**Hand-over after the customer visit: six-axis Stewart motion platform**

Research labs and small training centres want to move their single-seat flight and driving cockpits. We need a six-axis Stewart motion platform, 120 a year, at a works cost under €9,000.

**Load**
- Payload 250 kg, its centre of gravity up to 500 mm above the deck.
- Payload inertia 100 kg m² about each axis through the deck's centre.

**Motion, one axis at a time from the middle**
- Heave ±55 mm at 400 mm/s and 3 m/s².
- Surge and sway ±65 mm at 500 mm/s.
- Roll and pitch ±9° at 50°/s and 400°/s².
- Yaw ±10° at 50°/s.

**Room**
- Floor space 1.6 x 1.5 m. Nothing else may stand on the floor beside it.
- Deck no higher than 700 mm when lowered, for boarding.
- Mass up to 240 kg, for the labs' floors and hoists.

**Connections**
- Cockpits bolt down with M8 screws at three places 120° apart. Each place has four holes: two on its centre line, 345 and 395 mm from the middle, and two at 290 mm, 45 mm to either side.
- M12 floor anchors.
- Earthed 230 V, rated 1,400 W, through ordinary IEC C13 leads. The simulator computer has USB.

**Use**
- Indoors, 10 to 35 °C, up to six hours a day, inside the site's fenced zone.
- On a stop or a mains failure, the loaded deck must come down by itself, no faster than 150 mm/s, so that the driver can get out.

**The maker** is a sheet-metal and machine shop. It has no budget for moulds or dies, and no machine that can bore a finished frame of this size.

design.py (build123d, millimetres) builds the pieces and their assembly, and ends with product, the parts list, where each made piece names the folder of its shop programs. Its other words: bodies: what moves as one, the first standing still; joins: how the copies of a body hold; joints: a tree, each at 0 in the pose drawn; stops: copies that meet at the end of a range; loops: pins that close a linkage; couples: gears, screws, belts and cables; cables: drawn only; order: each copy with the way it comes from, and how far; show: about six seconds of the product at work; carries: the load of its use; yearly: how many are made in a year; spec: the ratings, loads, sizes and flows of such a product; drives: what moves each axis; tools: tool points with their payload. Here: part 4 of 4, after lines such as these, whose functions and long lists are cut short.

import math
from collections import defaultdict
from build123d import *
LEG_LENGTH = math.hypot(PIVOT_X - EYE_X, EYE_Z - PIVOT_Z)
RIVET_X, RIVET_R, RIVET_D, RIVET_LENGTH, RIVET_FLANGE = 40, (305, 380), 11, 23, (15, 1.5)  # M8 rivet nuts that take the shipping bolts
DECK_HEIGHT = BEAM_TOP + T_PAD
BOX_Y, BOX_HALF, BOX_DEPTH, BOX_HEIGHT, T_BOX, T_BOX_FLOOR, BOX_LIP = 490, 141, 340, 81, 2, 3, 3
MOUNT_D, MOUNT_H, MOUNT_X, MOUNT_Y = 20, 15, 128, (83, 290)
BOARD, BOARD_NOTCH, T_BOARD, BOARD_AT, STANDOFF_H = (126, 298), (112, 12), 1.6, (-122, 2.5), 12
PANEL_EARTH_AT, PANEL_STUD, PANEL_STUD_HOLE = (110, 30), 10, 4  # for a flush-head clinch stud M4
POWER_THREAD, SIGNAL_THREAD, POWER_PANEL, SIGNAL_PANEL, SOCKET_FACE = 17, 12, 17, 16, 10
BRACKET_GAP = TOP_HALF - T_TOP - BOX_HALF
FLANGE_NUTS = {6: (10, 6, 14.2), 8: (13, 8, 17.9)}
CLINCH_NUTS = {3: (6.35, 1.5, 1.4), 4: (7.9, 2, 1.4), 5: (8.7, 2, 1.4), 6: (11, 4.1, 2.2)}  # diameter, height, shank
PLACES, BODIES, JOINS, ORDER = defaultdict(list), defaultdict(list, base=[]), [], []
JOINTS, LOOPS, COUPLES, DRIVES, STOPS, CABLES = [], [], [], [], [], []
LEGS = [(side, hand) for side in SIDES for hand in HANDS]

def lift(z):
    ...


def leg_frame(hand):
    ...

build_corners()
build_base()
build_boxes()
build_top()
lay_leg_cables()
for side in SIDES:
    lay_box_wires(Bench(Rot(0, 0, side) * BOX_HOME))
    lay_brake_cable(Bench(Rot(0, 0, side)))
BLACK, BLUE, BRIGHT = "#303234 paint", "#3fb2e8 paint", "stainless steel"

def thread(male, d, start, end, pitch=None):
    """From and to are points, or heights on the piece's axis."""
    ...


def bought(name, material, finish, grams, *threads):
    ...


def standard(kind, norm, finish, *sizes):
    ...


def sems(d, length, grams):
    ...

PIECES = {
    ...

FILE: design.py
    **{name: bought(f"M12 closed plug, 8-pole, A-coded, pins {pins} bridged", "zinc and PA66", "black plastic", 18, thread(True, SIGNAL_THREAD, -8, 0, 1))
       for name, pins in (("Start plug", "1-8 and 2-7"), ("End plug", "1-3 and 2-4"))},
    "Signal plug": bought("M12 angled cable plug, 8-pole, A-coded", "zinc and PA66", "black plastic", 25, thread(True, SIGNAL_THREAD, -8, 0, 1)),
    "Spiral wrap": {**bought("spiral cable wrap 25 mm, polyethylene", "LDPE", "black plastic", 30), "flexible": True},
    "Rivet nut M8": bought("closed blind rivet nut M8, 11 x 23, flat head, A2", "stainless steel", BRIGHT, 9, thread(False, 8, -10, RIVET_FLANGE[1] - RIVET_LENGTH)),
    "Board standoff": bought("brass board standoff M3 x 12, male-female", "brass", "brass", 3, thread(True, 3, 0, -6), thread(False, 3, STANDOFF_H, STANDOFF_H - 6)),
    "Rubber mount": bought("anti-vibration mount 20 x 15, M6 stud and M6 thread", "rubber and steel", "black rubber", 14, thread(True, 6, 0, -10), thread(False, 6, MOUNT_H, MOUNT_H - 6)),
    "Bracket spacer": bought("steel standoff M4 x 9, male-female", "steel", "blackened steel", 3, thread(True, 4, 0, -6), thread(False, 4, BRACKET_GAP, BRACKET_GAP - 6)),
    **{f"Clinch nut M{d}": bought(f"self-clinching nut M{d}, shank {CLINCH_NUTS[d][2]}, hardened steel, zinc plated", "hardened steel", "zinc steel", grams,
                                  thread(False, d, -CLINCH_NUTS[d][2], CLINCH_NUTS[d][1])) for d, grams in ((3, 0.4), (4, 0.7), (5, 0.8), (6, 2.7))},
    **sems(6, 12, 5.8), **sems(6, 16, 6.6), **sems(6, 20, 7.3), **sems(6, 25, 8.3), **sems(8, 20, 15),
    **standard("Cap screw", "ISO4762", "blackened steel", "M3x10", "M4x20", "M5x20"),
    **standard("Cap screw", "ISO4762", BRIGHT, "M5x10"),
    **standard("Earth screw", "ISO4762", BRIGHT, "M8x30"),
    **standard("Button screw", "ISO7380", "blackened steel", "M3x6", "M4x6", "M4x8", "M4x12", "M4x20"),
    **standard("Button screw", "ISO7380", BRIGHT, "M3x8", "M5x16", "M6x10", "M6x12", "M8x30"),
    **standard("Countersunk screw", "ISO10642", "blackened steel", "M3x6", "M3x10", "M4x12", "M6x30", "M6x40"),
    **standard("Earth stud", "ISO7380", BRIGHT, "M4x16"),
    **standard("Earth nut", "ISO4032", BRIGHT, "M4"),
    "Panel earth stud M4x10": bought("flush-head self-clinching stud M4 x 10, steel, zinc plated", "hardened steel", "zinc steel", 1, thread(True, 4, T_BOX, PANEL_STUD)),
    "Toothed nut M6": bought("nut M6 with captive toothed washer, 10 across flats, class 8, zinc plated", "steel, class 8", "zinc steel", 2.8, thread(False, 6, 0, 6.5)),
    "Earth lock washer": bought("toothed lock washer DIN 6798 A 4.3", "spring steel", "zinc steel", 0.14),
    **standard("Lock nut", "ISO7040", BRIGHT, "M6"),
    **{f"Flange nut M{d}": bought(f"serrated flange nut M{d}, class 8, zinc plated, DIN 6923", "steel, class 8", "zinc steel", grams, thread(False, d, 0, FLANGE_NUTS[d][1]))
       for d, grams in ((6, 3.6), (8, 7.9))},
}


def pose(seconds, shift=(0, 0, 0), turn=(0, 0, 0)):
    """The six strokes that shift and turn the deck about its centre."""
    moved = Pos(*shift) * lift(DECK_HEIGHT) * Rot(*turn) * lift(-DECK_HEIGHT)
    frames = [Rot(0, 0, side) * leg_frame(hand) for side, hand in LEGS]
    lengths = [((moved * frame * lift(LEG_LENGTH)).position - frame.position).length for frame in frames]
    return {"move": {f"leg {n}": round(length - LEG_LENGTH, 1) for n, length in enumerate(lengths, 1)}, "seconds": seconds}


product = {
    "name": "Six-axis Stewart motion platform",
    "yearly": 120,
    "pieces": PIECES,
    "bodies": dict(BODIES),
    # Each spiral wrap is held by the two cables that it is wound on; it has no join
    "joins": JOINS,
    "joints": JOINTS,
    "stops": STOPS,
    # All six rod ends are alike, and lean as far as the first; five of them close loops
    "loops": LOOPS,
    "couples": COUPLES,
    # The ball screws run back under load, and no leg has a holding brake: without power the loaded deck sinks to the buffers, braked by the motors on their resistors.
    # Friction may hold a lightly loaded leg anywhere, so each start first runs all legs in at 10 mm/s and 300 N until they stall on their lower buffers.
    # That is well within one turn of the screw, and the encoder, absolute within a turn, gives each leg's length.
    "drives": DRIVES,
    "tools": [{"on": "Pad-1", "at": [0, 0, DECK_HEIGHT], "payload_kg": 250}],  # shared by the three pads, its centre up to 500 above them
    # Electrics of each of the three boxes, which drives two legs:
    #   mains, 3 A at 230 V or 6 A at 120 V: C14 inlet > fuse T10A in the live core > two-pole switch > filter > supply; 1.5 mm2, brown and blue
    #   earth: inlet > lower ring terminal on a stud of its own; upper ring terminal > supply > the mains panel's stud; 1.5 mm2, green. Sides, rear,
    #   frame, signal panel and lid are screwed on bare metal, and each motor has the fourth core of its cable. The base carries no mains; its stud takes the site's bonding wire.
    #   48 V, 13 A, and 32.5 A for 5 s: supply > board's plug > 30 A fuse > two MOSFET bridges and the chopper; 4 mm2, red and black. Both legs at rated
    #   thrust and full speed take 1320 W, for the 0.3 s of a stroke; the processor keeps the two bridges together under 1500 W.
    #   12 V, 1.6 A: step-down converter on the board > fan, 5 V converter, chopper's driver, ready relay, through the stop relays the gate drivers and brake relays (0.4 A),
    #   and through a 2 A fuse the stop loop (75 mA)
    #   5 V, 1 A > encoders and CAN; 3.3 V, 0.3 A > processor and current amplifiers
    #   motor, 15 A rated and 30 A for a second: its bridge > brake relays > plug > 2.5 mm2 > M17 socket and plug > grey 9 mm cable > M17 plug on the motor
    #   encoder: its RS-485 transceiver > TVS array > header > M12 socket and plug > grey 6 mm cable > M12 plug on the motor; fan, 12 V 0.2 A: header > its own leads
    #   USB: socket > TVS array > processor
    #   braking resistor, 1.5 ohm: 15 A fuse and chopper > plug > 2.5 mm2 > M17 socket and plug > black 8 mm cable. It takes 1940 W at 54 V, and both motors' own peak
    #   torque at full speed (2190 W) at 57 V. Its thermal switch, on the other two cores, feeds the chopper's driver and the ready relay; a shorted MOSFET blows the fuse.
    #   brake relays, two for each motor on the board, changeover 30 A: at rest they take two phases off the bridge and close the windings on a star of
    #   0.33 ohm resistors: 32 A at full speed, 5.3 A under full load, which sinks at 90 mm/s. Each start lifts the legs 5 mm and times their sinking, as a test.
    #   stop: two channels, 12 V and 0 V, run in series from the start plug through each box's stop socket and ready relay, and the two black link cables, to
    #   the end plug. From there they come back to the coils of two stop relays in each box, which lie between the two channels. Their contacts, in series, pass the box's
    #   own 12 V to its gate drivers and brake relays, and its 0 V to the brake relays. Each processor reads both channels at its socket,
    #   and holds its ready relay only while it runs and its bus and drives are sound, so any button, trip, reset or loss of mains cuts and brakes all six legs.
    #   A two-pole button on a cable of its own, or a bridging plug, goes into each stop socket; these are not drawn. The link cables also carry CAN, with a TVS array at each link header.
    "cables": CABLES,
    # The top frame hangs on a hoist until the eye pins are in, and the supports' screws are drawn tight after the dome nuts
    "order": ORDER,
    "show": [pose(0.6, (0, 0, -67)), pose(0.8, (0, 0, 64)), pose(0.6, turn=(10.3, 0, 0)), pose(0.6, (0, 0, -10), (-10.4, 0, 0)),
             pose(0.6, (0, 0, -0.9), (0, 11.4, 0)), pose(0.6, (0, 0, -0.9), (0, -11.4, 0)), pose(0.5, (0, 88, -4)), pose(0.5, (77, 0, -2)),
             pose(0.5, (0, 0, -2), (0, 0, 11.9)), pose(0.6, (0, 0, -2), (0, 0, -11.9)), pose(0.4)],
    "carries": [{"on": ["Pad-1", "Pad-2", "Pad-3"], "newtons": 2450}],  # it stands by itself; to run with a payload, its feet are anchored inside a fenced zone
    "spec": {"size": [1437, 1274, DECK_HEIGHT], "grams": 213000, "volts": 230, "watts": 1400},
}
